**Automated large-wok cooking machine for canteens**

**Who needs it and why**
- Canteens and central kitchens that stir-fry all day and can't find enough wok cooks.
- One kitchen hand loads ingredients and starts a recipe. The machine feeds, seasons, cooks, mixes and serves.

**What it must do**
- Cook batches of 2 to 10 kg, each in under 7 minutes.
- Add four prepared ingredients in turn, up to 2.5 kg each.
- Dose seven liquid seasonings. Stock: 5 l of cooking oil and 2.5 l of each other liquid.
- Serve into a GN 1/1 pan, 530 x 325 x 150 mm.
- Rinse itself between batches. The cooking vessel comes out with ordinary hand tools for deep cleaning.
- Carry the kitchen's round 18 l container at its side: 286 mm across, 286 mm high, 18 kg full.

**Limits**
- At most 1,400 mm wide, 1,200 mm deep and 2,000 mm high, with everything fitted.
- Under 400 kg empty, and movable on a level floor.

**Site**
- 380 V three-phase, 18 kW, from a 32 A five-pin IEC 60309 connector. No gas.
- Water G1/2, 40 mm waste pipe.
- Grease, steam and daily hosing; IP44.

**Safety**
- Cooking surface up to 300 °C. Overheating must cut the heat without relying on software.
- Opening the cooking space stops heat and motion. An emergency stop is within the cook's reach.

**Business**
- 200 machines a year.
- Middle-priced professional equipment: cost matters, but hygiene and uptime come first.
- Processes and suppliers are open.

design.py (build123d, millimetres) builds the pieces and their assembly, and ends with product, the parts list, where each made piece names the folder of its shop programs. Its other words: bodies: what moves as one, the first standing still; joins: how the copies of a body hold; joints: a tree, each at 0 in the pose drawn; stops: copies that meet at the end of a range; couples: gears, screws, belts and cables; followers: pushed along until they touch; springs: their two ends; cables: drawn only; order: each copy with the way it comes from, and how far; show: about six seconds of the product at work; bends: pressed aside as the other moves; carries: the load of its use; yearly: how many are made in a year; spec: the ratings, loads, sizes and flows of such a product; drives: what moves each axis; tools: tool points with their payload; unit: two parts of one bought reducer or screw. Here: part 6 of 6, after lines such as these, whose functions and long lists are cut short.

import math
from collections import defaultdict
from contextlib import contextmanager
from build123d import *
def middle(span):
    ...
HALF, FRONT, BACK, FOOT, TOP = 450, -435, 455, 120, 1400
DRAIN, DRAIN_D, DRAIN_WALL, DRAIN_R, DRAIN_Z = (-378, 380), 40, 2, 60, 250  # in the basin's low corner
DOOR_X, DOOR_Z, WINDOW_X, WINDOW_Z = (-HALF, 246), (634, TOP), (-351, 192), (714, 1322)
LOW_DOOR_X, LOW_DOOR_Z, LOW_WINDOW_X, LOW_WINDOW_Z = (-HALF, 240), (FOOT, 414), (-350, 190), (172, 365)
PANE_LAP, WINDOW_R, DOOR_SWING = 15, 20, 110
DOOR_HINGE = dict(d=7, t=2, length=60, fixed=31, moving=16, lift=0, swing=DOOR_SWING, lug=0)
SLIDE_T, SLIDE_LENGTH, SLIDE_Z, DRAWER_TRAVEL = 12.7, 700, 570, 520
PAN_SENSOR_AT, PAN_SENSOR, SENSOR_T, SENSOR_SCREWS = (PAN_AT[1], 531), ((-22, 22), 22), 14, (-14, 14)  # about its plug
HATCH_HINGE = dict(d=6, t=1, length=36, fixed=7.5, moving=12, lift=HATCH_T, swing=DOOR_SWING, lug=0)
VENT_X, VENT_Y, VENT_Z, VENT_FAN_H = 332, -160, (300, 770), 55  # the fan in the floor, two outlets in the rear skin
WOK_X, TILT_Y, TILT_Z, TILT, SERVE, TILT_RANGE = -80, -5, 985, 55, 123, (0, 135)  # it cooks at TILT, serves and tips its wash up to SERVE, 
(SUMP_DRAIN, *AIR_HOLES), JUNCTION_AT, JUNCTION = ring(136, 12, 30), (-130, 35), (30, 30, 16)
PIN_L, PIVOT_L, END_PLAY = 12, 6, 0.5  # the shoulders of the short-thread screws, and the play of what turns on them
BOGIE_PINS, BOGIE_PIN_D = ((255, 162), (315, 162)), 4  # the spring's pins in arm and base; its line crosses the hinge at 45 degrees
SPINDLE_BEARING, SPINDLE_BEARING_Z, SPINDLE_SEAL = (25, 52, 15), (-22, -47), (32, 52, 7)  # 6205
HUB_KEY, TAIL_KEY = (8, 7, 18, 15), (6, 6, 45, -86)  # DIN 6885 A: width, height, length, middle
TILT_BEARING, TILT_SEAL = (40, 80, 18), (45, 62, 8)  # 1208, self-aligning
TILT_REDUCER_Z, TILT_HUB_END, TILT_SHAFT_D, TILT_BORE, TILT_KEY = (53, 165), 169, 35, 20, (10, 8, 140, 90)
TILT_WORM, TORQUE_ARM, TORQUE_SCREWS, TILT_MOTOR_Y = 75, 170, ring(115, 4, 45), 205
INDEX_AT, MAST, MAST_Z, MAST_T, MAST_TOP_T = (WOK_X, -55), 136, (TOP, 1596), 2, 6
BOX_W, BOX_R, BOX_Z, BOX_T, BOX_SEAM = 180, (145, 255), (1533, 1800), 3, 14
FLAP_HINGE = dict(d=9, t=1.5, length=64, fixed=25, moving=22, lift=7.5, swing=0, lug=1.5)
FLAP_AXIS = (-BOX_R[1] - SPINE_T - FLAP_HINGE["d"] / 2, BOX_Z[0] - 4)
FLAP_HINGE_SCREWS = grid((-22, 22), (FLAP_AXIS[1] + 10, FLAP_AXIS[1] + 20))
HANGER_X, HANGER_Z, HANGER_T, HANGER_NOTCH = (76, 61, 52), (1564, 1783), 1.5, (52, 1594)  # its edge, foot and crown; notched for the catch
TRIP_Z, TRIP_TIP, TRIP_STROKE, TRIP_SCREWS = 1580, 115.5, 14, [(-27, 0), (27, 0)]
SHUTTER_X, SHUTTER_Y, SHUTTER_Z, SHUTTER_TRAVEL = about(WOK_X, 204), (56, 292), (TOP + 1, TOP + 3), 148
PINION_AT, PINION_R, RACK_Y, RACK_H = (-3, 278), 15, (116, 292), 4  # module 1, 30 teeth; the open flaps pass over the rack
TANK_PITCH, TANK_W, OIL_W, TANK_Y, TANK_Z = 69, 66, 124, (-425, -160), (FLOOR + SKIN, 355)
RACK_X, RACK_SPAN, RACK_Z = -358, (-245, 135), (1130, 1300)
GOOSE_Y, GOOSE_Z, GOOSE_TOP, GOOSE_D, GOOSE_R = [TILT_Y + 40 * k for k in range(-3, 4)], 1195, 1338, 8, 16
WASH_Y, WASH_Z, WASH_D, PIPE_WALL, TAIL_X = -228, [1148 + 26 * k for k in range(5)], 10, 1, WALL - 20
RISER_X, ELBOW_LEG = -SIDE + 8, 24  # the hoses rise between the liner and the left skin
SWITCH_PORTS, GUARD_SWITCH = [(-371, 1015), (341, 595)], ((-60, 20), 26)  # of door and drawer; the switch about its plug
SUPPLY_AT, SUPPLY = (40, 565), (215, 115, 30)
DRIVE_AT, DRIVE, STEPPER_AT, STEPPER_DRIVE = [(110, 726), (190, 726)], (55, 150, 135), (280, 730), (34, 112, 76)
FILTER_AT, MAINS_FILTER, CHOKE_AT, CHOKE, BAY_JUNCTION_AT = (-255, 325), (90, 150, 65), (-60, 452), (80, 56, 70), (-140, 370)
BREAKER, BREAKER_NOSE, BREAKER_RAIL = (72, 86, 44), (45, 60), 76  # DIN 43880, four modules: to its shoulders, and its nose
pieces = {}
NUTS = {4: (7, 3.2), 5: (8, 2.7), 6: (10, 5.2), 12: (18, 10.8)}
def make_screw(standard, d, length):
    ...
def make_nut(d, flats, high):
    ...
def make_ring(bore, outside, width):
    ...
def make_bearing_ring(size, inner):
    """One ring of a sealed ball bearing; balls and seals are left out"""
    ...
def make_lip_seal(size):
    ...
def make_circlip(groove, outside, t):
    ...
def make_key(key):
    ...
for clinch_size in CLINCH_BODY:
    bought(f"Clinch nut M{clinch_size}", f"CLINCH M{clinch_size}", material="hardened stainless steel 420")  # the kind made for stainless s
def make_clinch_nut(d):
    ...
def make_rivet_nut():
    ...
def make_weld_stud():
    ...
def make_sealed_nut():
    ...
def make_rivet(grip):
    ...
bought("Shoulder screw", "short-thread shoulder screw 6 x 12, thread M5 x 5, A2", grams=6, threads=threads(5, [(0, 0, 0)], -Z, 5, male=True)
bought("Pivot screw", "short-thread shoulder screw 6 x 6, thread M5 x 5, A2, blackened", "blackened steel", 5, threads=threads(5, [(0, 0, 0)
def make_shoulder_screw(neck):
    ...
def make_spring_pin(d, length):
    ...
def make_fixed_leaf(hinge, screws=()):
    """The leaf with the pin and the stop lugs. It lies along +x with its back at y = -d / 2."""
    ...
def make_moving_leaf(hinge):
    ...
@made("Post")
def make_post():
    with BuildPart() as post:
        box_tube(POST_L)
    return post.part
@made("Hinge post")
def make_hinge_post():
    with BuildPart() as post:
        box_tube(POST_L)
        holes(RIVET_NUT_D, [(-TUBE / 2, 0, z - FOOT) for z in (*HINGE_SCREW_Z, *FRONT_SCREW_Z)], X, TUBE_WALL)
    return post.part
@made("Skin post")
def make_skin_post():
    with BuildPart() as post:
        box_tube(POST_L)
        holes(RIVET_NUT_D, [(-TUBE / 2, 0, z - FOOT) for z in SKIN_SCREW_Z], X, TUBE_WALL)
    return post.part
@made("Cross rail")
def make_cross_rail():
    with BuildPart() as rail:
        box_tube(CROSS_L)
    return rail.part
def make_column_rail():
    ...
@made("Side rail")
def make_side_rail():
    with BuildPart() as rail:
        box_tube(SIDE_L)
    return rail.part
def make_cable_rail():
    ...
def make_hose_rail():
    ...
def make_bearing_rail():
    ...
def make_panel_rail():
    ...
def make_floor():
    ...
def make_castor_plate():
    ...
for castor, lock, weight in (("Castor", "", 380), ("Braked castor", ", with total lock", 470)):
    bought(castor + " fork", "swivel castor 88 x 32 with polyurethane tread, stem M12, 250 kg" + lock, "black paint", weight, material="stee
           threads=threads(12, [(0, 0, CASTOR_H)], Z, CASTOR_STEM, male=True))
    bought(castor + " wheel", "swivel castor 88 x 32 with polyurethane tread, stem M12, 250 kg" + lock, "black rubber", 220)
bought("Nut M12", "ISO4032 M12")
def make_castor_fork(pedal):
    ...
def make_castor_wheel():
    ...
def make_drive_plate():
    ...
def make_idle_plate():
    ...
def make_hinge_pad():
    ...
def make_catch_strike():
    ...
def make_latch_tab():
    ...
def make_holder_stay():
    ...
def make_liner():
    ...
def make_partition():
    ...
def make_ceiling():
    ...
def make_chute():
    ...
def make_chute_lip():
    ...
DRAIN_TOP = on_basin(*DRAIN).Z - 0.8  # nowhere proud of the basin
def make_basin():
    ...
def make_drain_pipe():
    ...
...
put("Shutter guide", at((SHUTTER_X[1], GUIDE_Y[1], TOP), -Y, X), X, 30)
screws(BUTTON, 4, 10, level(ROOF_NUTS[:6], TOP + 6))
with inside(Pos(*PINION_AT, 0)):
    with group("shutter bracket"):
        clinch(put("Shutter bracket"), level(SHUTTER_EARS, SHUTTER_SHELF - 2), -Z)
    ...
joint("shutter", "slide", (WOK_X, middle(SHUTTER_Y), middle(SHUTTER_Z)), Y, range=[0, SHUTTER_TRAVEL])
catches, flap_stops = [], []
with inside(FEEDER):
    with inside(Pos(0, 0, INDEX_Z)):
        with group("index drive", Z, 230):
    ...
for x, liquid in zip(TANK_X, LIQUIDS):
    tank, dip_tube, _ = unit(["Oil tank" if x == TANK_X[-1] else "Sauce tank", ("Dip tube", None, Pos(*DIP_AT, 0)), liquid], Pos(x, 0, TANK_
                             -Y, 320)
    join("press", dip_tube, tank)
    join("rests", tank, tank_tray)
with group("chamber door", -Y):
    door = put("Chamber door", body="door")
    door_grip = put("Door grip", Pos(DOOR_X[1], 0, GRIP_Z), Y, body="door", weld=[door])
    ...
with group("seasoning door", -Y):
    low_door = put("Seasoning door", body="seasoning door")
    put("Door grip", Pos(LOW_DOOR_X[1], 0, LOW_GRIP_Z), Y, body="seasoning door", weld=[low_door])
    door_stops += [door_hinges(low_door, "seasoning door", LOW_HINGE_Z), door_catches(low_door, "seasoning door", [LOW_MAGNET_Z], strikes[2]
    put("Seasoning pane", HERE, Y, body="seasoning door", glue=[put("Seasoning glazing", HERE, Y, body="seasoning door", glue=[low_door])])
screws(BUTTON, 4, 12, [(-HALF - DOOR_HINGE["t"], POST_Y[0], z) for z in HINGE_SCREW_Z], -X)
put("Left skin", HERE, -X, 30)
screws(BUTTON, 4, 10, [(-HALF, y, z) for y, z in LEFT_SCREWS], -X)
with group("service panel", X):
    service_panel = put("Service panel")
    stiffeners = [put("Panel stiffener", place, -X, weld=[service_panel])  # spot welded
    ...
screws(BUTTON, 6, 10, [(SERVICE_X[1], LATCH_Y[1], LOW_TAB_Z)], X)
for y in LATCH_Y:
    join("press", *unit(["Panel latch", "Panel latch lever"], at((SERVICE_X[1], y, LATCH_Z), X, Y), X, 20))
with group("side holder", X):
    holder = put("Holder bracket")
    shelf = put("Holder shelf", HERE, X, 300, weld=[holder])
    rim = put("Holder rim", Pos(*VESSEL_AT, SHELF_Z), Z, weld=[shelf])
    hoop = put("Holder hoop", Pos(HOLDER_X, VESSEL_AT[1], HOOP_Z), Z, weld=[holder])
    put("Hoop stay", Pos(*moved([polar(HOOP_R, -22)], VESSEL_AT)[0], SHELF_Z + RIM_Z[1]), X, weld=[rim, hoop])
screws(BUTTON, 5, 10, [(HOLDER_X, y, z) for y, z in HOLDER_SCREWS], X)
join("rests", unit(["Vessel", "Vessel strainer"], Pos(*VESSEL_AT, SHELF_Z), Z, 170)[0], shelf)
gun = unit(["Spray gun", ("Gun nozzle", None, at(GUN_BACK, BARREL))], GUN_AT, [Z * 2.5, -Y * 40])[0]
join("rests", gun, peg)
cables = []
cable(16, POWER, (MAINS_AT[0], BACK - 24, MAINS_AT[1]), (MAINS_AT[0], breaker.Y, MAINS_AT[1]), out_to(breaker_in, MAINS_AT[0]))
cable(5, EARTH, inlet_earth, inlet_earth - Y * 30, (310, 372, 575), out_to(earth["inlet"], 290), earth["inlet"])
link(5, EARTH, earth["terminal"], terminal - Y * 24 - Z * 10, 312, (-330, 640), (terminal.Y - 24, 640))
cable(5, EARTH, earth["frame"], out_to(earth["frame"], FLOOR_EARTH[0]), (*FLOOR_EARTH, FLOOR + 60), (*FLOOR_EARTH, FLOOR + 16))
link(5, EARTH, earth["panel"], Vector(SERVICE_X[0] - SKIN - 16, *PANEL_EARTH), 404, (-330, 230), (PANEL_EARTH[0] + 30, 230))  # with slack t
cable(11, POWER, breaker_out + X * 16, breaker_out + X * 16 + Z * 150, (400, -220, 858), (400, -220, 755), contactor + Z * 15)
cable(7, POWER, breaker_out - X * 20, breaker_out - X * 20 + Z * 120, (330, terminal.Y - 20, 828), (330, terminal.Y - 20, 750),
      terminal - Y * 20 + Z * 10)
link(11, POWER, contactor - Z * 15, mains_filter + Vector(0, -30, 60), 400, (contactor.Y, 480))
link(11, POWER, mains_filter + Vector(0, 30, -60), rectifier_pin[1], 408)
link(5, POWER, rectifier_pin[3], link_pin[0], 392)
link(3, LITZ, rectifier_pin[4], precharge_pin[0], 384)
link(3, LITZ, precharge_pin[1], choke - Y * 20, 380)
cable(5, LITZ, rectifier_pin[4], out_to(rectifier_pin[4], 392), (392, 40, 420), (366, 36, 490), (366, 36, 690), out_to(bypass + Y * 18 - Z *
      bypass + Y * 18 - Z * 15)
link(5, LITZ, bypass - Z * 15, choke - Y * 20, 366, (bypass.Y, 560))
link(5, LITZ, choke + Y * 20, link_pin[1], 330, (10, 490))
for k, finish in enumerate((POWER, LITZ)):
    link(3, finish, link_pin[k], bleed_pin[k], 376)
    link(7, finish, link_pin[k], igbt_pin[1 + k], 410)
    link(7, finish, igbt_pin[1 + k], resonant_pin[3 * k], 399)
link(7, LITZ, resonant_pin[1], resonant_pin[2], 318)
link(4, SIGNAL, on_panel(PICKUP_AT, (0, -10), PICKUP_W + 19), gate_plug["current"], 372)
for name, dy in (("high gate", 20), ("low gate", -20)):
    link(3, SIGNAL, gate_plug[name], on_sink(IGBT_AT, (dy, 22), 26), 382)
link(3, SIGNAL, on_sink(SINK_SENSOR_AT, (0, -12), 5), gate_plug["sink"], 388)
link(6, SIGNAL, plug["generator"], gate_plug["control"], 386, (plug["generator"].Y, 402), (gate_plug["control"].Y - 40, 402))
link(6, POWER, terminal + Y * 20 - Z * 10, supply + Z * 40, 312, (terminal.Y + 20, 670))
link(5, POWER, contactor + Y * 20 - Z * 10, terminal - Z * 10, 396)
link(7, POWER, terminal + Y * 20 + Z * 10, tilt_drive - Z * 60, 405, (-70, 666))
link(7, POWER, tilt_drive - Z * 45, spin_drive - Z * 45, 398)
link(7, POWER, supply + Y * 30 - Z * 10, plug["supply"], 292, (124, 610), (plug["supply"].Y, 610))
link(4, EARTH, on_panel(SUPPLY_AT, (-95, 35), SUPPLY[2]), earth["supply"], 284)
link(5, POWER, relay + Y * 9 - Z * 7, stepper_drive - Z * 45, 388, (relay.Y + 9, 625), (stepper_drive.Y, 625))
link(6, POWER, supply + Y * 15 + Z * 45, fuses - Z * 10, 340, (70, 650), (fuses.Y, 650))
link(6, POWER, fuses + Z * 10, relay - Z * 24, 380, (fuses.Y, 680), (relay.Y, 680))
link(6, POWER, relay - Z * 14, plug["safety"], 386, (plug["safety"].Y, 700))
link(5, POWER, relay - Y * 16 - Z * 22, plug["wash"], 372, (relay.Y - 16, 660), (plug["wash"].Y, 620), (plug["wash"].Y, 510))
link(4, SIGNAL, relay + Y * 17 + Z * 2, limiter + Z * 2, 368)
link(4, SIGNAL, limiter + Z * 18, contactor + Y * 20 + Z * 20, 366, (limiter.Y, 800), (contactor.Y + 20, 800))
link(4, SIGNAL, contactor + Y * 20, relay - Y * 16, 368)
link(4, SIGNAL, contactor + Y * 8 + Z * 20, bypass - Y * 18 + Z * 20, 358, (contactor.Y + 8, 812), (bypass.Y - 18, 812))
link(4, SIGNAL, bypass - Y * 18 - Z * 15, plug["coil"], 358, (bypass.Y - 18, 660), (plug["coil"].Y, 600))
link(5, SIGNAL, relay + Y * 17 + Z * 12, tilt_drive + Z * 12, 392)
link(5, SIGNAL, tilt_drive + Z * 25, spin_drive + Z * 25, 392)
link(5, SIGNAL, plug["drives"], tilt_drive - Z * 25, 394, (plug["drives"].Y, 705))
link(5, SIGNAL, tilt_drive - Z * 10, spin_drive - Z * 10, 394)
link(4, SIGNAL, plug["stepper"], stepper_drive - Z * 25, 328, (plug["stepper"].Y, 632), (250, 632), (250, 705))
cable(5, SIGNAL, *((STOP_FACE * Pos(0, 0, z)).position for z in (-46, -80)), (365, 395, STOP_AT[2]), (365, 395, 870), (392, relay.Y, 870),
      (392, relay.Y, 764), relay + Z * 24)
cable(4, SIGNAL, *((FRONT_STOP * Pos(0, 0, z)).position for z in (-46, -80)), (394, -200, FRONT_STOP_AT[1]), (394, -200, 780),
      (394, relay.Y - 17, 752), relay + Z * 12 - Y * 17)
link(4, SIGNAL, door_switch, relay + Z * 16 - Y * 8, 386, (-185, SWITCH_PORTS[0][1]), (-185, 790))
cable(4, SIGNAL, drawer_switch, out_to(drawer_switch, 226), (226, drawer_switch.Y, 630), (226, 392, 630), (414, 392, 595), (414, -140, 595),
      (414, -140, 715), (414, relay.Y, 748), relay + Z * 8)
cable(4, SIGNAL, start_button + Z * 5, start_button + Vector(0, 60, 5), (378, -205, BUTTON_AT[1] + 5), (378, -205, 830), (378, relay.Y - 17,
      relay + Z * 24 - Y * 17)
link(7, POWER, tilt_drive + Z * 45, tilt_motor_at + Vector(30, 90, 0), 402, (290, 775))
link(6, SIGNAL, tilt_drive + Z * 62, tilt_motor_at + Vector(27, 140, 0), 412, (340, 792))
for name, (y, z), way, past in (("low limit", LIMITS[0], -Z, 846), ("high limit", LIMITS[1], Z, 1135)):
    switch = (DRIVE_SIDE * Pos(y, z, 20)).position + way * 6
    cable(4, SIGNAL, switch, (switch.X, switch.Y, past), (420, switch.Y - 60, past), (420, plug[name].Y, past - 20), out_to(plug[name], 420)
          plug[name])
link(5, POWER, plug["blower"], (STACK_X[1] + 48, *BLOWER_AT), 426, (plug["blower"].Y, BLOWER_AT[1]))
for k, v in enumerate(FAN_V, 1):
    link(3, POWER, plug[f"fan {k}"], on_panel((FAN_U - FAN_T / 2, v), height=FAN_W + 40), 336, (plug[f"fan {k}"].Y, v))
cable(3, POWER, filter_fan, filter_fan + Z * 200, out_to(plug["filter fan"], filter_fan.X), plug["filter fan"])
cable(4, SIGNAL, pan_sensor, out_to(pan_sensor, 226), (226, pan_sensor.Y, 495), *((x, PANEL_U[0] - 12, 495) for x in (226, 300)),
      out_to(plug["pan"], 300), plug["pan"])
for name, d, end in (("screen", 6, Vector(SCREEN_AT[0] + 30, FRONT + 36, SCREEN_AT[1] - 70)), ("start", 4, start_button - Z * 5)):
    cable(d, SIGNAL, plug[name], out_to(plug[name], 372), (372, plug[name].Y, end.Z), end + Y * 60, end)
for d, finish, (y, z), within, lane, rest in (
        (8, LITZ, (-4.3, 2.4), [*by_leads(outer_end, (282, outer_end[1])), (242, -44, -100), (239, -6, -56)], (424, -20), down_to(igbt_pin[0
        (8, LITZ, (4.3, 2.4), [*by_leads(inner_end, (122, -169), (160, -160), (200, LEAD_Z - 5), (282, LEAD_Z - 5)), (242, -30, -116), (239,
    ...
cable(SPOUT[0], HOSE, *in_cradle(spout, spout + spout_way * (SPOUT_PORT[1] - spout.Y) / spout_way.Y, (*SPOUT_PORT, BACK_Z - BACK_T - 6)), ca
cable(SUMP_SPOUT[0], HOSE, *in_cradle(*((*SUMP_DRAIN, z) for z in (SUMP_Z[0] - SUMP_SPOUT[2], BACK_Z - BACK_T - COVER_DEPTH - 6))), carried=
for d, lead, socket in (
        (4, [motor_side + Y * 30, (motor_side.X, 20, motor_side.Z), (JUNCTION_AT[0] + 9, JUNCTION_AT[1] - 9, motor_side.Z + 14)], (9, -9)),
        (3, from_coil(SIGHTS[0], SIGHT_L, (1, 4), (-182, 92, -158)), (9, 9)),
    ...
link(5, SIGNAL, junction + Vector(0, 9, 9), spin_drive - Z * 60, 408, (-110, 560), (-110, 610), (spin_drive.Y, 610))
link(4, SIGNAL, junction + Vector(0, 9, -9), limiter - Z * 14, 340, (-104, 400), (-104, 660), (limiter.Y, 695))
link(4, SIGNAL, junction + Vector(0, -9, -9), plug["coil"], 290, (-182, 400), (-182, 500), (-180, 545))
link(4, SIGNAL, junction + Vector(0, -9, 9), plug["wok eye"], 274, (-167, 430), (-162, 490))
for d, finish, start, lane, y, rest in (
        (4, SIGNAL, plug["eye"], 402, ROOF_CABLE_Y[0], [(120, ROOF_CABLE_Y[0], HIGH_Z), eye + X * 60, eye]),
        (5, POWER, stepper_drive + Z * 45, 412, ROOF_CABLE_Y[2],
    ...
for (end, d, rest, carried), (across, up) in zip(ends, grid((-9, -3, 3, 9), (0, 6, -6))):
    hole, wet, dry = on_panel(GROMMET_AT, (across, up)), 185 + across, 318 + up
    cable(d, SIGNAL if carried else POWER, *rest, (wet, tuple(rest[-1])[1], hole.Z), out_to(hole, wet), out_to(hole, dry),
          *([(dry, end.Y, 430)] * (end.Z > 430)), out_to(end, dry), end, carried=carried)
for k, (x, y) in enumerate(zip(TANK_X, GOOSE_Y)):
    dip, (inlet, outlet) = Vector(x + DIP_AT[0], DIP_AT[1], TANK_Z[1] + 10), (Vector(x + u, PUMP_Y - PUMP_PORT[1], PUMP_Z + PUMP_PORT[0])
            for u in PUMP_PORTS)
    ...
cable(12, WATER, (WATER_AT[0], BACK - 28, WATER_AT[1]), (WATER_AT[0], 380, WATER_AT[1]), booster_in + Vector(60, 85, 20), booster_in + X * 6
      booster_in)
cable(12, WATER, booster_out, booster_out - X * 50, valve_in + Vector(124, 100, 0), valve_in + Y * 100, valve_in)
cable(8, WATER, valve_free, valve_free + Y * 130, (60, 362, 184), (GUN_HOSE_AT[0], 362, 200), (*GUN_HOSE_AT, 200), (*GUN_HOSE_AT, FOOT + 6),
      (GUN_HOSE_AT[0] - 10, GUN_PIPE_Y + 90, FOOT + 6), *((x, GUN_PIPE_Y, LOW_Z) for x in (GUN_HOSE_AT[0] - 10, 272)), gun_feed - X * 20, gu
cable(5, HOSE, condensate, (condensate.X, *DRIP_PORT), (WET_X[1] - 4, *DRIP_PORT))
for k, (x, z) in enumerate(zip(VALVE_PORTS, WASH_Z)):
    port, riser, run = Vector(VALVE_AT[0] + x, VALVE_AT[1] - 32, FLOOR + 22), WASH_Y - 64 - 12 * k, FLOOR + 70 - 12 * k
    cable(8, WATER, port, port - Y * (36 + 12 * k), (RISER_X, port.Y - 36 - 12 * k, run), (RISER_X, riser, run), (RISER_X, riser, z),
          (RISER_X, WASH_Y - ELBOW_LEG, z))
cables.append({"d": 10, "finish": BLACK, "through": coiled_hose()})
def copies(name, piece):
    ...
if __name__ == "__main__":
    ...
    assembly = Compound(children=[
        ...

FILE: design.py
        *copies("Hose rail", make_hose_rail()),  # Hose rail
        *copies("Column rail", make_column_rail()),  # Column rail
        *copies("Floor", make_floor()),  # Floor
        *copies("Clinch nut M4", make_clinch_nut(4)),  # Clinch nut M4
        *copies("Weld stud", make_weld_stud()),  # Weld stud
        *copies("Nut M6", make_nut(6, *NUTS[6])),  # Nut M6
        *copies("Castor plate", make_castor_plate()),  # Castor plate
        *copies("Cable rail", make_cable_rail()),  # Cable rail
        *copies("Bearing rail", make_bearing_rail()),  # Bearing rail
        *copies("Panel rail", make_panel_rail()),  # Panel rail
        *copies("Idle plate", make_idle_plate()),  # Idle plate
        *copies("Drive plate", make_drive_plate()),  # Drive plate
        *copies("Tilt stop", make_tilt_stop()),  # Tilt stop
        *copies("Torque post", make_torque_post()),  # Torque post
        *copies("Rivet nut", make_rivet_nut()),  # Rivet nut
        *copies("Hinge pad", make_hinge_pad()),  # Hinge pad
        *copies("Hatch shield", make_hatch_shield()),  # Hatch shield
        *copies("Latch tab", make_latch_tab()),  # Latch tab
        *copies("Holder stay", make_holder_stay()),  # Holder stay
        *copies("Tank tray", make_tank_tray()),  # Tank tray
        *copies("Pump rack", make_pump_rack()),  # Pump rack
        *copies("Liner", make_liner()),  # Liner
        *copies("Partition", make_partition()),  # Partition
        *copies("Sealed nut", make_sealed_nut()),  # Sealed nut
        *copies("Basin", make_basin()),  # Basin
        *copies("Drain pipe", make_drain_pipe()),  # Drain pipe
        *copies("Splash guide", make_splash_guide()),  # Splash guide
        *copies("Slide guard", make_slide_guard()),  # Slide guard
        *copies("Fan stud", make_fan_stud()),  # Fan stud
        *copies("Wash tube", make_wash_tube()),  # Wash tube
        *copies("Nozzle holder", make_nozzle_holder()),  # Nozzle holder
        *copies("Sprayer rack", make_sprayer_rack()),  # Sprayer rack
        *copies("Gooseneck", make_gooseneck()),  # Gooseneck
        *copies("Ceiling", make_ceiling()),  # Ceiling
        *copies("Catch strike", make_catch_strike()),  # Catch strike
        *copies("Roof", make_roof()),  # Roof
        *copies("Chute", make_chute()),  # Chute
        *copies("Chute lip", make_chute_lip()),  # Chute lip
        *copies("Column", make_column()),  # Column
        *copies("Gun pipe", make_gun_pipe()),  # Gun pipe
        *copies("Weld socket", make_weld_socket()),  # Weld socket
        *copies("Side surround", make_side_surround()),  # Side surround
        *copies("Rear skin", make_rear_skin()),  # Rear skin
        *copies("Fascia", make_fascia()),  # Fascia
        *copies("Stop wedge", make_stop_wedge()),  # Stop wedge
        *copies("Wedge cap", make_wedge_cap()),  # Wedge cap
        *copies("Peg plate", make_peg_plate()),  # Peg plate
        *copies("Gun peg", make_gun_peg()),  # Gun peg
        *copies("Stack", make_stack()),  # Stack
        *copies("Stack side", make_stack_side()),  # Stack side
        *copies("Stack grille", make_stack_grille()),  # Stack grille
        *copies("Stack foot", make_stack_foot()),  # Stack foot
        *copies("Shutter stop", make_shutter_stop()),  # Shutter stop
        *copies("Post front", make_post_front()),  # Post front
        *copies("Post rear", make_post_rear()),  # Post rear
        *copies("Post top", make_post_top()),  # Post top
        *copies("Breaker boot", make_breaker_boot()),  # Breaker boot
        *copies("Hatch", make_hatch()),  # Hatch
        *copies("Hatch hinge", make_fixed_leaf(HATCH_HINGE)),  # Hatch hinge
        *copies("Hatch hinge leaf", make_moving_leaf(HATCH_HINGE)),  # Hatch hinge leaf
        *copies("Hatch window", make_hatch_window()),  # Hatch window
        *copies("Hatch pull", make_hatch_pull()),  # Hatch pull
        *copies("Castor fork", make_castor_fork(False)),  # Castor fork
        *copies("Castor wheel", make_castor_wheel()),  # Castor wheel
        *copies("Nut M12", make_nut(12, *NUTS[12])),  # Nut M12
        *copies("Braked castor fork", make_castor_fork(True)),  # Braked castor fork
        *copies("Braked castor wheel", make_castor_wheel()),  # Braked castor wheel
        *copies("Rail grommet", make_grommet(*GROMMETS["Rail grommet"])),  # Rail grommet
        *copies("Roof grommet", make_grommet(*GROMMETS["Roof grommet"])),  # Roof grommet
        *copies("Small grommet", make_grommet(*GROMMETS["Small grommet"])),  # Small grommet
        *copies("Wall grommet", make_grommet(*GROMMETS["Wall grommet"])),  # Wall grommet
        *copies("Floor grommet", make_grommet(*GROMMETS["Floor grommet"])),  # Floor grommet
        *copies("Guard switch", make_guard_switch()),  # Guard switch
        *copies("Pan sensor", make_pan_sensor()),  # Pan sensor
        *copies("Switch gasket", make_sensor_gasket(GUARD_SWITCH)),  # Switch gasket
        *copies("Sensor gasket", make_sensor_gasket(PAN_SENSOR)),  # Sensor gasket
        *copies("Infrared eye", make_infrared_eye()),  # Infrared eye
        *copies("Blower", make_blower()),  # Blower
        *copies("Blower gasket", make_blower_gasket()),  # Blower gasket
        *copies("Inlet gasket", make_inlet_gasket()),  # Inlet gasket
        *copies("Grease filter", make_grease_filter()),  # Grease filter
        *copies("Thumb screw", make_thumb_screw()),  # Thumb screw
        *copies("Wash nozzle", make_wash_nozzle()),  # Wash nozzle
        *copies("Dosing elbow", make_elbow(GOOSE_D)),  # Dosing elbow
        *copies("Wash elbow", make_elbow(WASH_D)),  # Wash elbow
        *copies("Pan carrier", make_pan_carrier()),  # Pan carrier
        *copies("Drawer front", make_drawer_front()),  # Drawer front
        *copies("Drawer pull", make_drawer_pull()),  # Drawer pull
        *copies("Nut M4", make_nut(4, *NUTS[4])),  # Nut M4
        *copies("Slide rail", make_slide_rail()),  # Slide rail
        *copies("Slide runner", make_slide_runner()),  # Slide runner
        *copies("Door target", make_door_target()),  # Door target
        *copies("Scrap basket", make_scrap_basket()),  # Scrap basket
        *copies("Dish pan", make_dish_pan()),  # Dish pan
        *copies("Electrics plate", make_electrics_plate()),  # Electrics plate
        *copies("Clinch nut M3", make_clinch_nut(3)),  # Clinch nut M3
        *copies("Earth stud", make_earth_stud()),  # Earth stud
        *copies("Plate grommet", make_grommet(*GROMMETS["Plate grommet"])),  # Plate grommet
        *copies("Heat sink", make_heat_sink()),  # Heat sink
        *copies("Rectifier", make_rectifier()),  # Rectifier
        *copies("IGBT module", make_igbt_module()),  # IGBT module
        *copies("Snubber", make_snubber()),  # Snubber
        *copies("Link capacitor", make_capacitor()),  # Link capacitor
        *copies("Bleed resistor", make_power_resistor()),  # Bleed resistor
        *copies("Precharge resistor", make_power_resistor()),  # Precharge resistor
        *copies("Sink sensor", make_sink_sensor()),  # Sink sensor
        *copies("Board spacer", make_board_spacer()),  # Board spacer
        *copies("Gate board", make_gate_board()),  # Gate board
        *copies("Resonant capacitor", make_capacitor()),  # Resonant capacitor
        *copies("Current transformer", make_current_transformer()),  # Current transformer
        *copies("Fan bracket", make_fan_bracket()),  # Fan bracket
        *copies("Tunnel seal", make_tunnel_seal()),  # Tunnel seal
        *copies("Fan", make_fan()),  # Fan
        *copies("Control board", make_control_board()),  # Control board
        *copies("Power supply", make_case(SUPPLY)),  # Power supply
        *copies("Tilt drive", make_case(DRIVE)),  # Tilt drive
        *copies("Spin drive", make_case(DRIVE)),  # Spin drive
        *copies("Stepper drive", make_case(STEPPER_DRIVE)),  # Stepper drive
        *copies("Mains filter", make_case(MAINS_FILTER, False)),  # Mains filter
        *copies("Link choke", make_case(CHOKE, False)),  # Link choke
        *copies("Sensor junction", make_case(JUNCTION, False)),  # Sensor junction
        *copies("DIN rail", make_din_rail(RAIL_L)),  # DIN rail
        *copies("Cord bracket", make_cord_bracket()),  # Cord bracket
        *copies("Cord gland", make_cord_gland()),  # Cord gland
        *copies("Gland nut", make_nut(*PANEL_NUTS["Gland nut"][:3])),  # Gland nut
        *copies("Breaker bracket", make_breaker_bracket()),  # Breaker bracket
        *copies("Breaker rail", make_din_rail(BREAKER_RAIL)),  # Breaker rail
        *copies("Breaker", make_breaker()),  # Breaker
        *copies("Terminal block", make_rail_unit(TERMINALS)),  # Terminal block
        *copies("Wok limiter", make_rail_unit(LIMITER)),  # Wok limiter
        *copies("Safety relay", make_rail_unit(RELAY)),  # Safety relay
        *copies("Contactor", make_rail_unit(CONTACTOR)),  # Contactor
        *copies("Bypass contactor", make_rail_unit(CONTACTOR)),  # Bypass contactor
        *copies("Fuse block", make_rail_unit(FUSES)),  # Fuse block
        *copies("Filter fan", make_vent(VENT_FAN_H, True)),  # Filter fan
        *copies("Exit filter", make_vent(20)),  # Exit filter
        *copies("Back plate", make_back_plate()),  # Back plate
        *copies("Cradle shell", make_cradle_shell()),  # Cradle shell
        *copies("Air duct", make_air_duct()),  # Air duct
        *copies("Mouth plate", make_mouth_plate()),  # Mouth plate
        *copies("Cradle arm", make_cradle_arm()),  # Cradle arm
        *copies("Spindle housing", make_spindle_housing()),  # Spindle housing
        *copies("Spindle bearing inner", make_bearing_ring(SPINDLE_BEARING, True)),  # Spindle bearing inner
        *copies("Spindle bearing outer", make_bearing_ring(SPINDLE_BEARING, False)),  # Spindle bearing outer
        *copies("Bearing spacer", make_bearing_spacer()),  # Bearing spacer
        *copies("Spindle", make_spindle()),  # Spindle
        *copies("Spindle seal", make_lip_seal(SPINDLE_SEAL)),  # Spindle seal
        *copies("Spindle circlip", make_circlip(23.9, 30, 1.2)),  # Spindle circlip
        *copies("Hub key", make_key(HUB_KEY)),  # Hub key
        *copies("Tail key", make_key(TAIL_KEY)),  # Tail key
        *copies("Spin reducer", make_spin_reducer()),  # Spin reducer
        *copies("Spin worm wheel", make_spin_worm_wheel()),  # Spin worm wheel
        *copies("Spin worm", make_worm(17, SPIN_INPUT + 41)),  # Spin worm
        *copies("Spin motor", make_motor(SPIN_MOTOR_L)),  # Spin motor
        *copies("Spin rotor", make_rotor(SPIN_MOTOR_L)),  # Spin rotor
        *copies("Wok eye", make_sight_tube()),  # Wok eye
        *copies("Wok feeler", make_sight_tube(slotted=True)),  # Wok feeler
        *copies("Feeler ribbon", make_feeler_ribbon()),  # Feeler ribbon
        *copies("Field screen", make_field_screen()),  # Field screen
        *copies("Coil rib", make_coil_rib()),  # Coil rib
        *copies("Ferrite bar", make_ferrite_bar()),  # Ferrite bar
        *copies("Coil", make_coil()),  # Coil
        *copies("Heat barrier", make_heat_barrier()),  # Heat barrier
        *copies("Coil thermostat", make_coil_thermostat()),  # Coil thermostat
        *copies("Cradle grommet", make_grommet(*GROMMETS["Cradle grommet"])),  # Cradle grommet
        *copies("Duct grommet", make_grommet(*GROMMETS["Duct grommet"])),  # Duct grommet
        *copies("Screen grommet", make_grommet(*GROMMETS["Screen grommet"])),  # Screen grommet
        *copies("Cover grommet", make_grommet(*GROMMETS["Cover grommet"])),  # Cover grommet
        *copies("Motor cover", make_motor_cover()),  # Motor cover
        *copies("Mouth ring", make_mouth_ring()),  # Mouth ring
        *copies("Mouth collar", make_mouth_collar()),  # Mouth collar
        *copies("Wok", make_wok()),  # Wok
        *copies("Hub", make_hub()),  # Hub
        *copies("Hub cap", make_hub_cap()),  # Hub cap
        *copies("Hub gasket", make_hub_gasket()),  # Hub gasket
        *copies("Drip ring", make_drip_ring()),  # Drip ring
        *copies("Wok rib", make_wok_rib()),  # Wok rib
        *copies("Wok seal", make_ring(10.5, 16, 2)),  # Wok seal
        *copies("Bogie base", make_bogie_base()),  # Bogie base
        *copies("Bogie cheek", make_bogie_cheek()),  # Bogie cheek
        *copies("Cheek pin", make_spring_pin(BOGIE_PIN_D, BOGIE_PIN_L["Cheek pin"])),  # Cheek pin
        *copies("Arm pin", make_spring_pin(BOGIE_PIN_D, BOGIE_PIN_L["Arm pin"])),  # Arm pin
        *copies("Bogie arm", make_bogie_arm()),  # Bogie arm
        *copies("Rocker", make_rocker()),  # Rocker
        *copies("Rocker shim", make_ring(*ROCKER_SHIM)),  # Rocker shim
        *copies("Roller", make_roller()),  # Roller
        *copies("Shoulder screw", make_shoulder_screw(PIN_L)),  # Shoulder screw
        *copies("Bogie spacer", make_bogie_spacer()),  # Bogie spacer
        *copies("Bogie cap", make_bogie_cap()),  # Bogie cap
        *copies("Pivot screw", make_shoulder_screw(PIVOT_L)),  # Pivot screw
        *copies("Bogie spring", make_bogie_spring()),  # Bogie spring
        *copies("Idle trunnion", make_idle_trunnion()),  # Idle trunnion
        *copies("Tilt housing", make_tilt_housing(TILT_HOUSING)),  # Tilt housing
        *copies("Idle housing", make_tilt_housing(IDLE_HOUSING)),  # Idle housing
        *copies("Housing O-ring", make_o_ring(*O_RING)),  # Housing O-ring
        *copies("Tilt seal", make_lip_seal(TILT_SEAL)),  # Tilt seal
        *copies("Tilt bearing inner", make_bearing_ring(TILT_BEARING, True)),  # Tilt bearing inner
        *copies("Tilt bearing outer", make_bearing_ring(TILT_BEARING, False)),  # Tilt bearing outer
        *copies("Bearing circlip", make_circlip(37.5, 47, 1.75)),  # Bearing circlip
        *copies("Housing washer", make_ring(8.4, 16, 1.6)),  # Housing washer
        *copies("Bearing cover", make_bearing_cover()),  # Bearing cover
        *copies("Drive trunnion", make_drive_trunnion()),  # Drive trunnion
        *copies("Coil fan", make_coil_fan()),  # Coil fan
        *copies("Air hood", make_air_hood()),  # Air hood
        *copies("Hood grommet", make_grommet(*GROMMETS["Hood grommet"])),  # Hood grommet
        *copies("Proximity switch", make_proximity_switch()),  # Proximity switch

        *copies("Tilt key", make_key(TILT_KEY)),  # Tilt key
        *copies("Lever hub", make_lever_hub()),  # Lever hub
        *copies("Stop lever", make_stop_lever()),  # Stop lever
        *copies("Tilt reducer", make_tilt_reducer()),  # Tilt reducer
        *copies("Tilt worm wheel", make_tilt_worm_wheel()),  # Tilt worm wheel
        *copies("Tilt worm", make_worm(23, TILT_MOTOR_Y + 71)),  # Tilt worm
        *copies("Torque arm", make_torque_arm()),  # Torque arm
        *copies("Tilt motor", make_motor(TILT_MOTOR_L)),  # Tilt motor
        *copies("Tilt rotor", make_rotor(TILT_MOTOR_L)),  # Tilt rotor
        *copies("Torque washer", make_ring(13, 24, 2.5)),  # Torque washer
        *copies("Cable sleeve", make_cable_sleeve()),  # Cable sleeve
        *copies("Shaft circlip", make_circlip(33, 41, 1.5)),  # Shaft circlip
        *copies("Pump", make_pump()),  # Pump
        *copies("Pump rotor", make_pump_rotor()),  # Pump rotor
        *copies("Booster pump", make_booster_pump()),  # Booster pump
        *copies("Valve block", make_valve_block()),  # Valve block
        *copies("Water inlet", make_water_inlet()),  # Water inlet
        *copies("Inlet nut", make_nut(*PANEL_NUTS["Inlet nut"][:3])),  # Inlet nut
        *copies("Mains inlet", make_mains_inlet()),  # Mains inlet
        *copies("Hose elbow", make_hose_elbow()),  # Hose elbow
        *copies("Start button", make_start_button()),  # Start button
        *copies("Start button cap", make_start_button_cap()),  # Start button cap
        *copies("Button nut", make_nut(*PANEL_NUTS["Button nut"][:3])),  # Button nut
        *copies("Stop nut", make_nut(*PANEL_NUTS["Stop nut"][:3])),  # Stop nut
        *copies("Stop button", make_stop_button()),  # Stop button
        *copies("Stop mushroom", make_stop_mushroom()),  # Stop mushroom
        *copies("Stop contacts", make_stop_contacts()),  # Stop contacts
        *copies("Screen", make_screen()),  # Screen
        *copies("Screen glass", make_screen_glass()),  # Screen glass
        *copies("Shutter", make_shutter()),  # Shutter
        *copies("Shutter rack", make_shutter_rack()),  # Shutter rack
        *copies("Shutter guide", make_shutter_guide()),  # Shutter guide
        *copies("Shutter bracket", make_shutter_bracket()),  # Shutter bracket
        *copies("Shutter motor", make_shutter_motor()),  # Shutter motor
        *copies("Shutter shaft", make_shutter_shaft()),  # Shutter shaft
        *copies("Shutter pinion", make_shutter_pinion()),  # Shutter pinion
        *copies("Index motor", make_index_motor()),  # Index motor
        *copies("Index output", make_index_output()),  # Index output
        *copies("Trip solenoid", make_trip_solenoid()),  # Trip solenoid
        *copies("Trip plunger", make_trip_plunger()),  # Trip plunger
        *copies("Post cover", make_post_cover()),  # Post cover
        *copies("Carousel", make_carousel()),  # Carousel
        *copies("Carousel wall", make_carousel_wall()),  # Carousel wall
        *copies("Hanger stud", make_hanger_stud()),  # Hanger stud
        *copies("Home flag", make_home_flag()),  # Home flag
        *copies("Carousel top", make_carousel_top()),  # Carousel top
        *copies("Hub washer", make_ring(10.5, 20, 2)),  # Hub washer
        *copies("Box", make_box()),  # Box
        *copies("Box hanger", make_box_hanger()),  # Box hanger
        *copies("Catch bracket", make_catch_bracket()),  # Catch bracket
        *copies("Hanger rivet", make_rivet(BOX_T + HANGER_T)),  # Hanger rivet
        *copies("Catch rivet", make_rivet(BOX_T + 2)),  # Catch rivet
        *copies("Catch spring", make_catch_spring()),  # Catch spring
        *copies("Catch", make_catch()),  # Catch
        *copies("Nut M5", make_nut(5, *NUTS[5])),  # Nut M5
        *copies("Spine backing", make_spine_backing()),  # Spine backing
        *copies("Spine", make_spine()),  # Spine
        *copies("Handle", make_handle()),  # Handle
        *copies("Flap", make_flap()),  # Flap
        *copies("Flap rib", make_flap_rib()),  # Flap rib
        *copies("Flap keeper", make_flap_keeper()),  # Flap keeper
        *copies("Flap hinge", make_fixed_leaf(FLAP_HINGE, [(z - FLAP_AXIS[1], x) for x, z in FLAP_HINGE_SCREWS])),  # Flap hinge
        *copies("Flap hinge leaf", make_moving_leaf(FLAP_HINGE)),  # Flap hinge leaf
        *copies("Sauce tank", make_tank(TANK_W)),  # Sauce tank
        *copies("Dip tube", make_dip_tube()),  # Dip tube
        *copies("Chilli oil", make_liquid(TANK_W, LIQUIDS["Chilli oil"][1])),  # Chilli oil
        *copies("Dark soy", make_liquid(TANK_W, LIQUIDS["Dark soy"][1])),  # Dark soy
        *copies("Light soy", make_liquid(TANK_W, LIQUIDS["Light soy"][1])),  # Light soy
        *copies("Rice wine", make_liquid(TANK_W, LIQUIDS["Rice wine"][1])),  # Rice wine
        *copies("Red vinegar", make_liquid(TANK_W, LIQUIDS["Red vinegar"][1])),  # Red vinegar
        *copies("Brine", make_liquid(TANK_W, LIQUIDS["Brine"][1])),  # Brine
        *copies("Oil tank", make_tank(OIL_W)),  # Oil tank
        *copies("Cooking oil", make_liquid(OIL_W, LIQUIDS["Cooking oil"][1])),  # Cooking oil
        *copies("Chamber door", make_chamber_door()),  # Chamber door
        *copies("Door grip", make_door_grip()),  # Door grip
        *copies("Door liner", make_door_liner()),  # Door liner
        *copies("Door hinge", make_fixed_leaf(DOOR_HINGE, DOOR_HINGE_HOLES)),  # Door hinge
        *copies("Door hinge leaf", make_moving_leaf(DOOR_HINGE)),  # Door hinge leaf
        *copies("Door catch", make_door_catch()),  # Door catch
        *copies("Door glazing", make_door_glazing()),  # Door glazing
        *copies("Door pane", make_pane(WINDOW_X, WINDOW_Z, 5)),  # Door pane
        *copies("Pane gasket", make_pane_gasket()),  # Pane gasket
        *copies("Door seal", make_door_seal()),  # Door seal
        *copies("Seasoning door", make_seasoning_door()),  # Seasoning door
        *copies("Seasoning glazing", make_seasoning_glazing()),  # Seasoning glazing
        *copies("Seasoning pane", make_pane(LOW_WINDOW_X, LOW_WINDOW_Z, 4)),  # Seasoning pane
        *copies("Left skin", make_left_skin()),  # Left skin
        *copies("Service panel", make_service_panel()),  # Service panel
        *copies("Panel stiffener", make_panel_stiffener()),  # Panel stiffener
        *copies("Panel gasket", make_panel_gasket()),  # Panel gasket
        *copies("Panel latch", make_panel_latch()),  # Panel latch
        *copies("Panel latch lever", make_panel_latch_lever()),  # Panel latch lever
        *copies("Holder bracket", make_holder_bracket()),  # Holder bracket
        *copies("Holder shelf", make_holder_shelf()),  # Holder shelf
        *copies("Holder rim", make_holder_rim()),  # Holder rim
        *copies("Holder hoop", make_holder_hoop()),  # Holder hoop
        *copies("Hoop stay", make_hoop_stay()),  # Hoop stay
        *copies("Vessel", make_vessel()),  # Vessel
        *copies("Vessel strainer", make_vessel_strainer()),  # Vessel strainer
        *copies("Spray gun", make_spray_gun()),  # Spray gun
        *copies("Gun nozzle", make_gun_nozzle()),  # Gun nozzle
        *copies("Button screw M3x6", make_screw(BUTTON, 3, 6)),  # Button screw M3x6
        *copies("Button screw M4x10", make_screw(BUTTON, 4, 10)),  # Button screw M4x10
        *copies("Button screw M4x12", make_screw(BUTTON, 4, 12)),  # Button screw M4x12
        *copies("Button screw M4x16", make_screw(BUTTON, 4, 16)),  # Button screw M4x16
        *copies("Button screw M4x25", make_screw(BUTTON, 4, 25)),  # Button screw M4x25
        *copies("Button screw M4x5", make_screw(BUTTON, 4, 5)),  # Button screw M4x5
        *copies("Button screw M4x6", make_screw(BUTTON, 4, 6)),  # Button screw M4x6
        *copies("Button screw M4x8", make_screw(BUTTON, 4, 8)),  # Button screw M4x8
        *copies("Button screw M5x10", make_screw(BUTTON, 5, 10)),  # Button screw M5x10
        *copies("Button screw M5x14", make_screw(BUTTON, 5, 14)),  # Button screw M5x14
        *copies("Button screw M6x10", make_screw(BUTTON, 6, 10)),  # Button screw M6x10
        *copies("Cap screw M4x30", make_screw(CAP, 4, 30)),  # Cap screw M4x30
        *copies("Cap screw M4x35", make_screw(CAP, 4, 35)),  # Cap screw M4x35
        *copies("Cap screw M4x45", make_screw(CAP, 4, 45)),  # Cap screw M4x45
        *copies("Cap screw M5x14", make_screw(CAP, 5, 14)),  # Cap screw M5x14
        *copies("Cap screw M5x16", make_screw(CAP, 5, 16)),  # Cap screw M5x16
        *copies("Cap screw M6x16", make_screw(CAP, 6, 16)),  # Cap screw M6x16
        *copies("Cap screw M6x55", make_screw(CAP, 6, 55)),  # Cap screw M6x55
        *copies("Cap screw M8x20", make_screw(CAP, 8, 20)),  # Cap screw M8x20
        *copies("Cap screw M8x25", make_screw(CAP, 8, 25)),  # Cap screw M8x25
        *copies("Hex bolt M10x35", make_screw(BOLT, 10, 35)),  # Hex bolt M10x35
        *copies("Hex bolt M12x25", make_screw(BOLT, 12, 25)),  # Hex bolt M12x25
    ])

product = {
    "name": "Group-catering cooking robot",
    "yearly": 200,

    "pieces": pieces,
    "bodies": dict(bodies),
    "joins": joins,
    "joints": joints,
    "stops": [*door_stops, *flap_stops, *bogie_stops,
              {"joint": "hatch", "at": DOOR_SWING, "between": [hatch, hatch_hinge]},
              *({"joint": "drawer", "at": end, "between": [slide_runner, slide_rail]} for end in (0, DRAWER_TRAVEL)),
              *({"joint": "shutter", "at": end, "between": [shutter, stop]} for end, stop in zip((0, SHUTTER_TRAVEL), shutter_stops)),
              *({"joint": "trip", "at": end, "between": trip[::-1]} for end in (0, TRIP_STROKE))],
    "couples": [{"follows": "tilt rotor", "drive": "tilt", "ratio": 300, "between": [tilt_gears[2], tilt_gears[1]], "unit": True},
                {"follows": "spin rotor", "drive": "spin", "ratio": 60, "between": [spin_gears[2], spin_gears[1]], "unit": True},
                {"follows": "shutter pinion", "drive": "shutter", "ratio": -math.degrees(1 / PINION_R), "between": [pinion, shutter_rack],
                 "unit": True}],
    "followers": [{"joint": "catch 3", "between": [catches[2], trip[1]], "toward": -1}],
    "springs": springs,
    "bends": [[ribbon, wok]],
    "drives": [{"joint": "tilt", "by": tilt_motor, "rated": 200, "peak": 300, "speed": 30, "brake": True},  # 1.27 N m x 300 x 0.55
               {"joint": "spin", "by": spin_motor, "rated": 36, "peak": 60, "speed": 270},  # the reducer's rating
               {"joint": "index", "by": index_motor, "rated": 15, "peak": 22, "speed": 45},  # 0.9 N m x 30 x 0.8 at its peak
               {"joint": "shutter", "by": shutter_motor, "rated": 13, "peak": 24, "speed": 75},  # 0.2 and 0.36 N m on the 30 mm pinion
               {"joint": "trip", "by": trip, "rated": 12, "peak": 25, "speed": 140},
               *({"joint": f"pump {k}", "by": pump, "rated": 0.25, "peak": 0.6, "speed": 1800} for k, pump in enumerate(pumps, 1))],
    "tools": [{"on": wok, "at": list((CRADLE * Pos(0, -120, -40)).position), "payload_kg": 10},
              {"on": "Box-1", "at": [INDEX_AT[0], INDEX_AT[1] - middle(BOX_R), middle(BOX_Z)], "payload_kg": 2.5}],
    "carries": [{"on": [wok], "newtons": 100}, {"on": ["Dish pan-1"], "newtons": 100}, {"on": ["Box-1"], "newtons": 25},
                {"on": ["Vessel-1"], "newtons": 180}],
    "cables": cables,
    "order": benches[0],
    "show": [{"move": {"tilt": -TILT, "trip": TRIP_STROKE}, "seconds": 0.8},
             {"move": {"flap 3": 90}, "seconds": 0.3},
             {"move": {"trip": 0, "shutter": SHUTTER_TRAVEL, **{f"pump {k}": 720 for k in range(1, 8)}}, "seconds": 0.6},
             {"move": {"trip": TRIP_STROKE}, "seconds": 0.2},
             {"move": {"flap 3": 0}, "seconds": 0.4},
             {"move": {"trip": 0}, "seconds": 0.2},
             {"move": {"index": 90, "shutter": 0, "tilt": 0, "spin": 180}, "seconds": 1},
             {"move": {"spin": 720}, "seconds": 1.2, "steady": True},
             {"move": {"tilt": SERVE - TILT, "spin": 900}, "seconds": 1},
             {"move": {"tilt": 0}, "seconds": 0.5},
             {"move": {"drawer": DRAWER_TRAVEL}, "seconds": 0.6}],
    "spec": {"size": [None, None, BOX_Z[1]], "grams": 320000, "volts": 380, "watts": 18000, "ip": 44, "hot": {wok: 300},
             "mates": [["Water inlet-1", "G1/2"]],
             "flows": [{"of": "water", "bar": 0, "in": [*DRAIN, DRAIN_TOP - 5], "out": [DRAIN[0], BACK + 20, DRAIN_Z], "bore": 32},
                       {"of": "oil", "bar": 1, "in": [RISER_X, GOOSE_Y[-1], GOOSE_Z - ELBOW_LEG + 2], "out": [RACK_X + 78, GOOSE_Y[-1], GOOSE_TOP],
                        "bore": 5},
                       {"of": "water", "bar": 6, "in": [RISER_X, WASH_Y - ELBOW_LEG + 2, WASH_Z[0]], "out": [RACK_X + 3, WASH_Y, WASH_Z[0]],
                        "bore": 0.9}]},
}
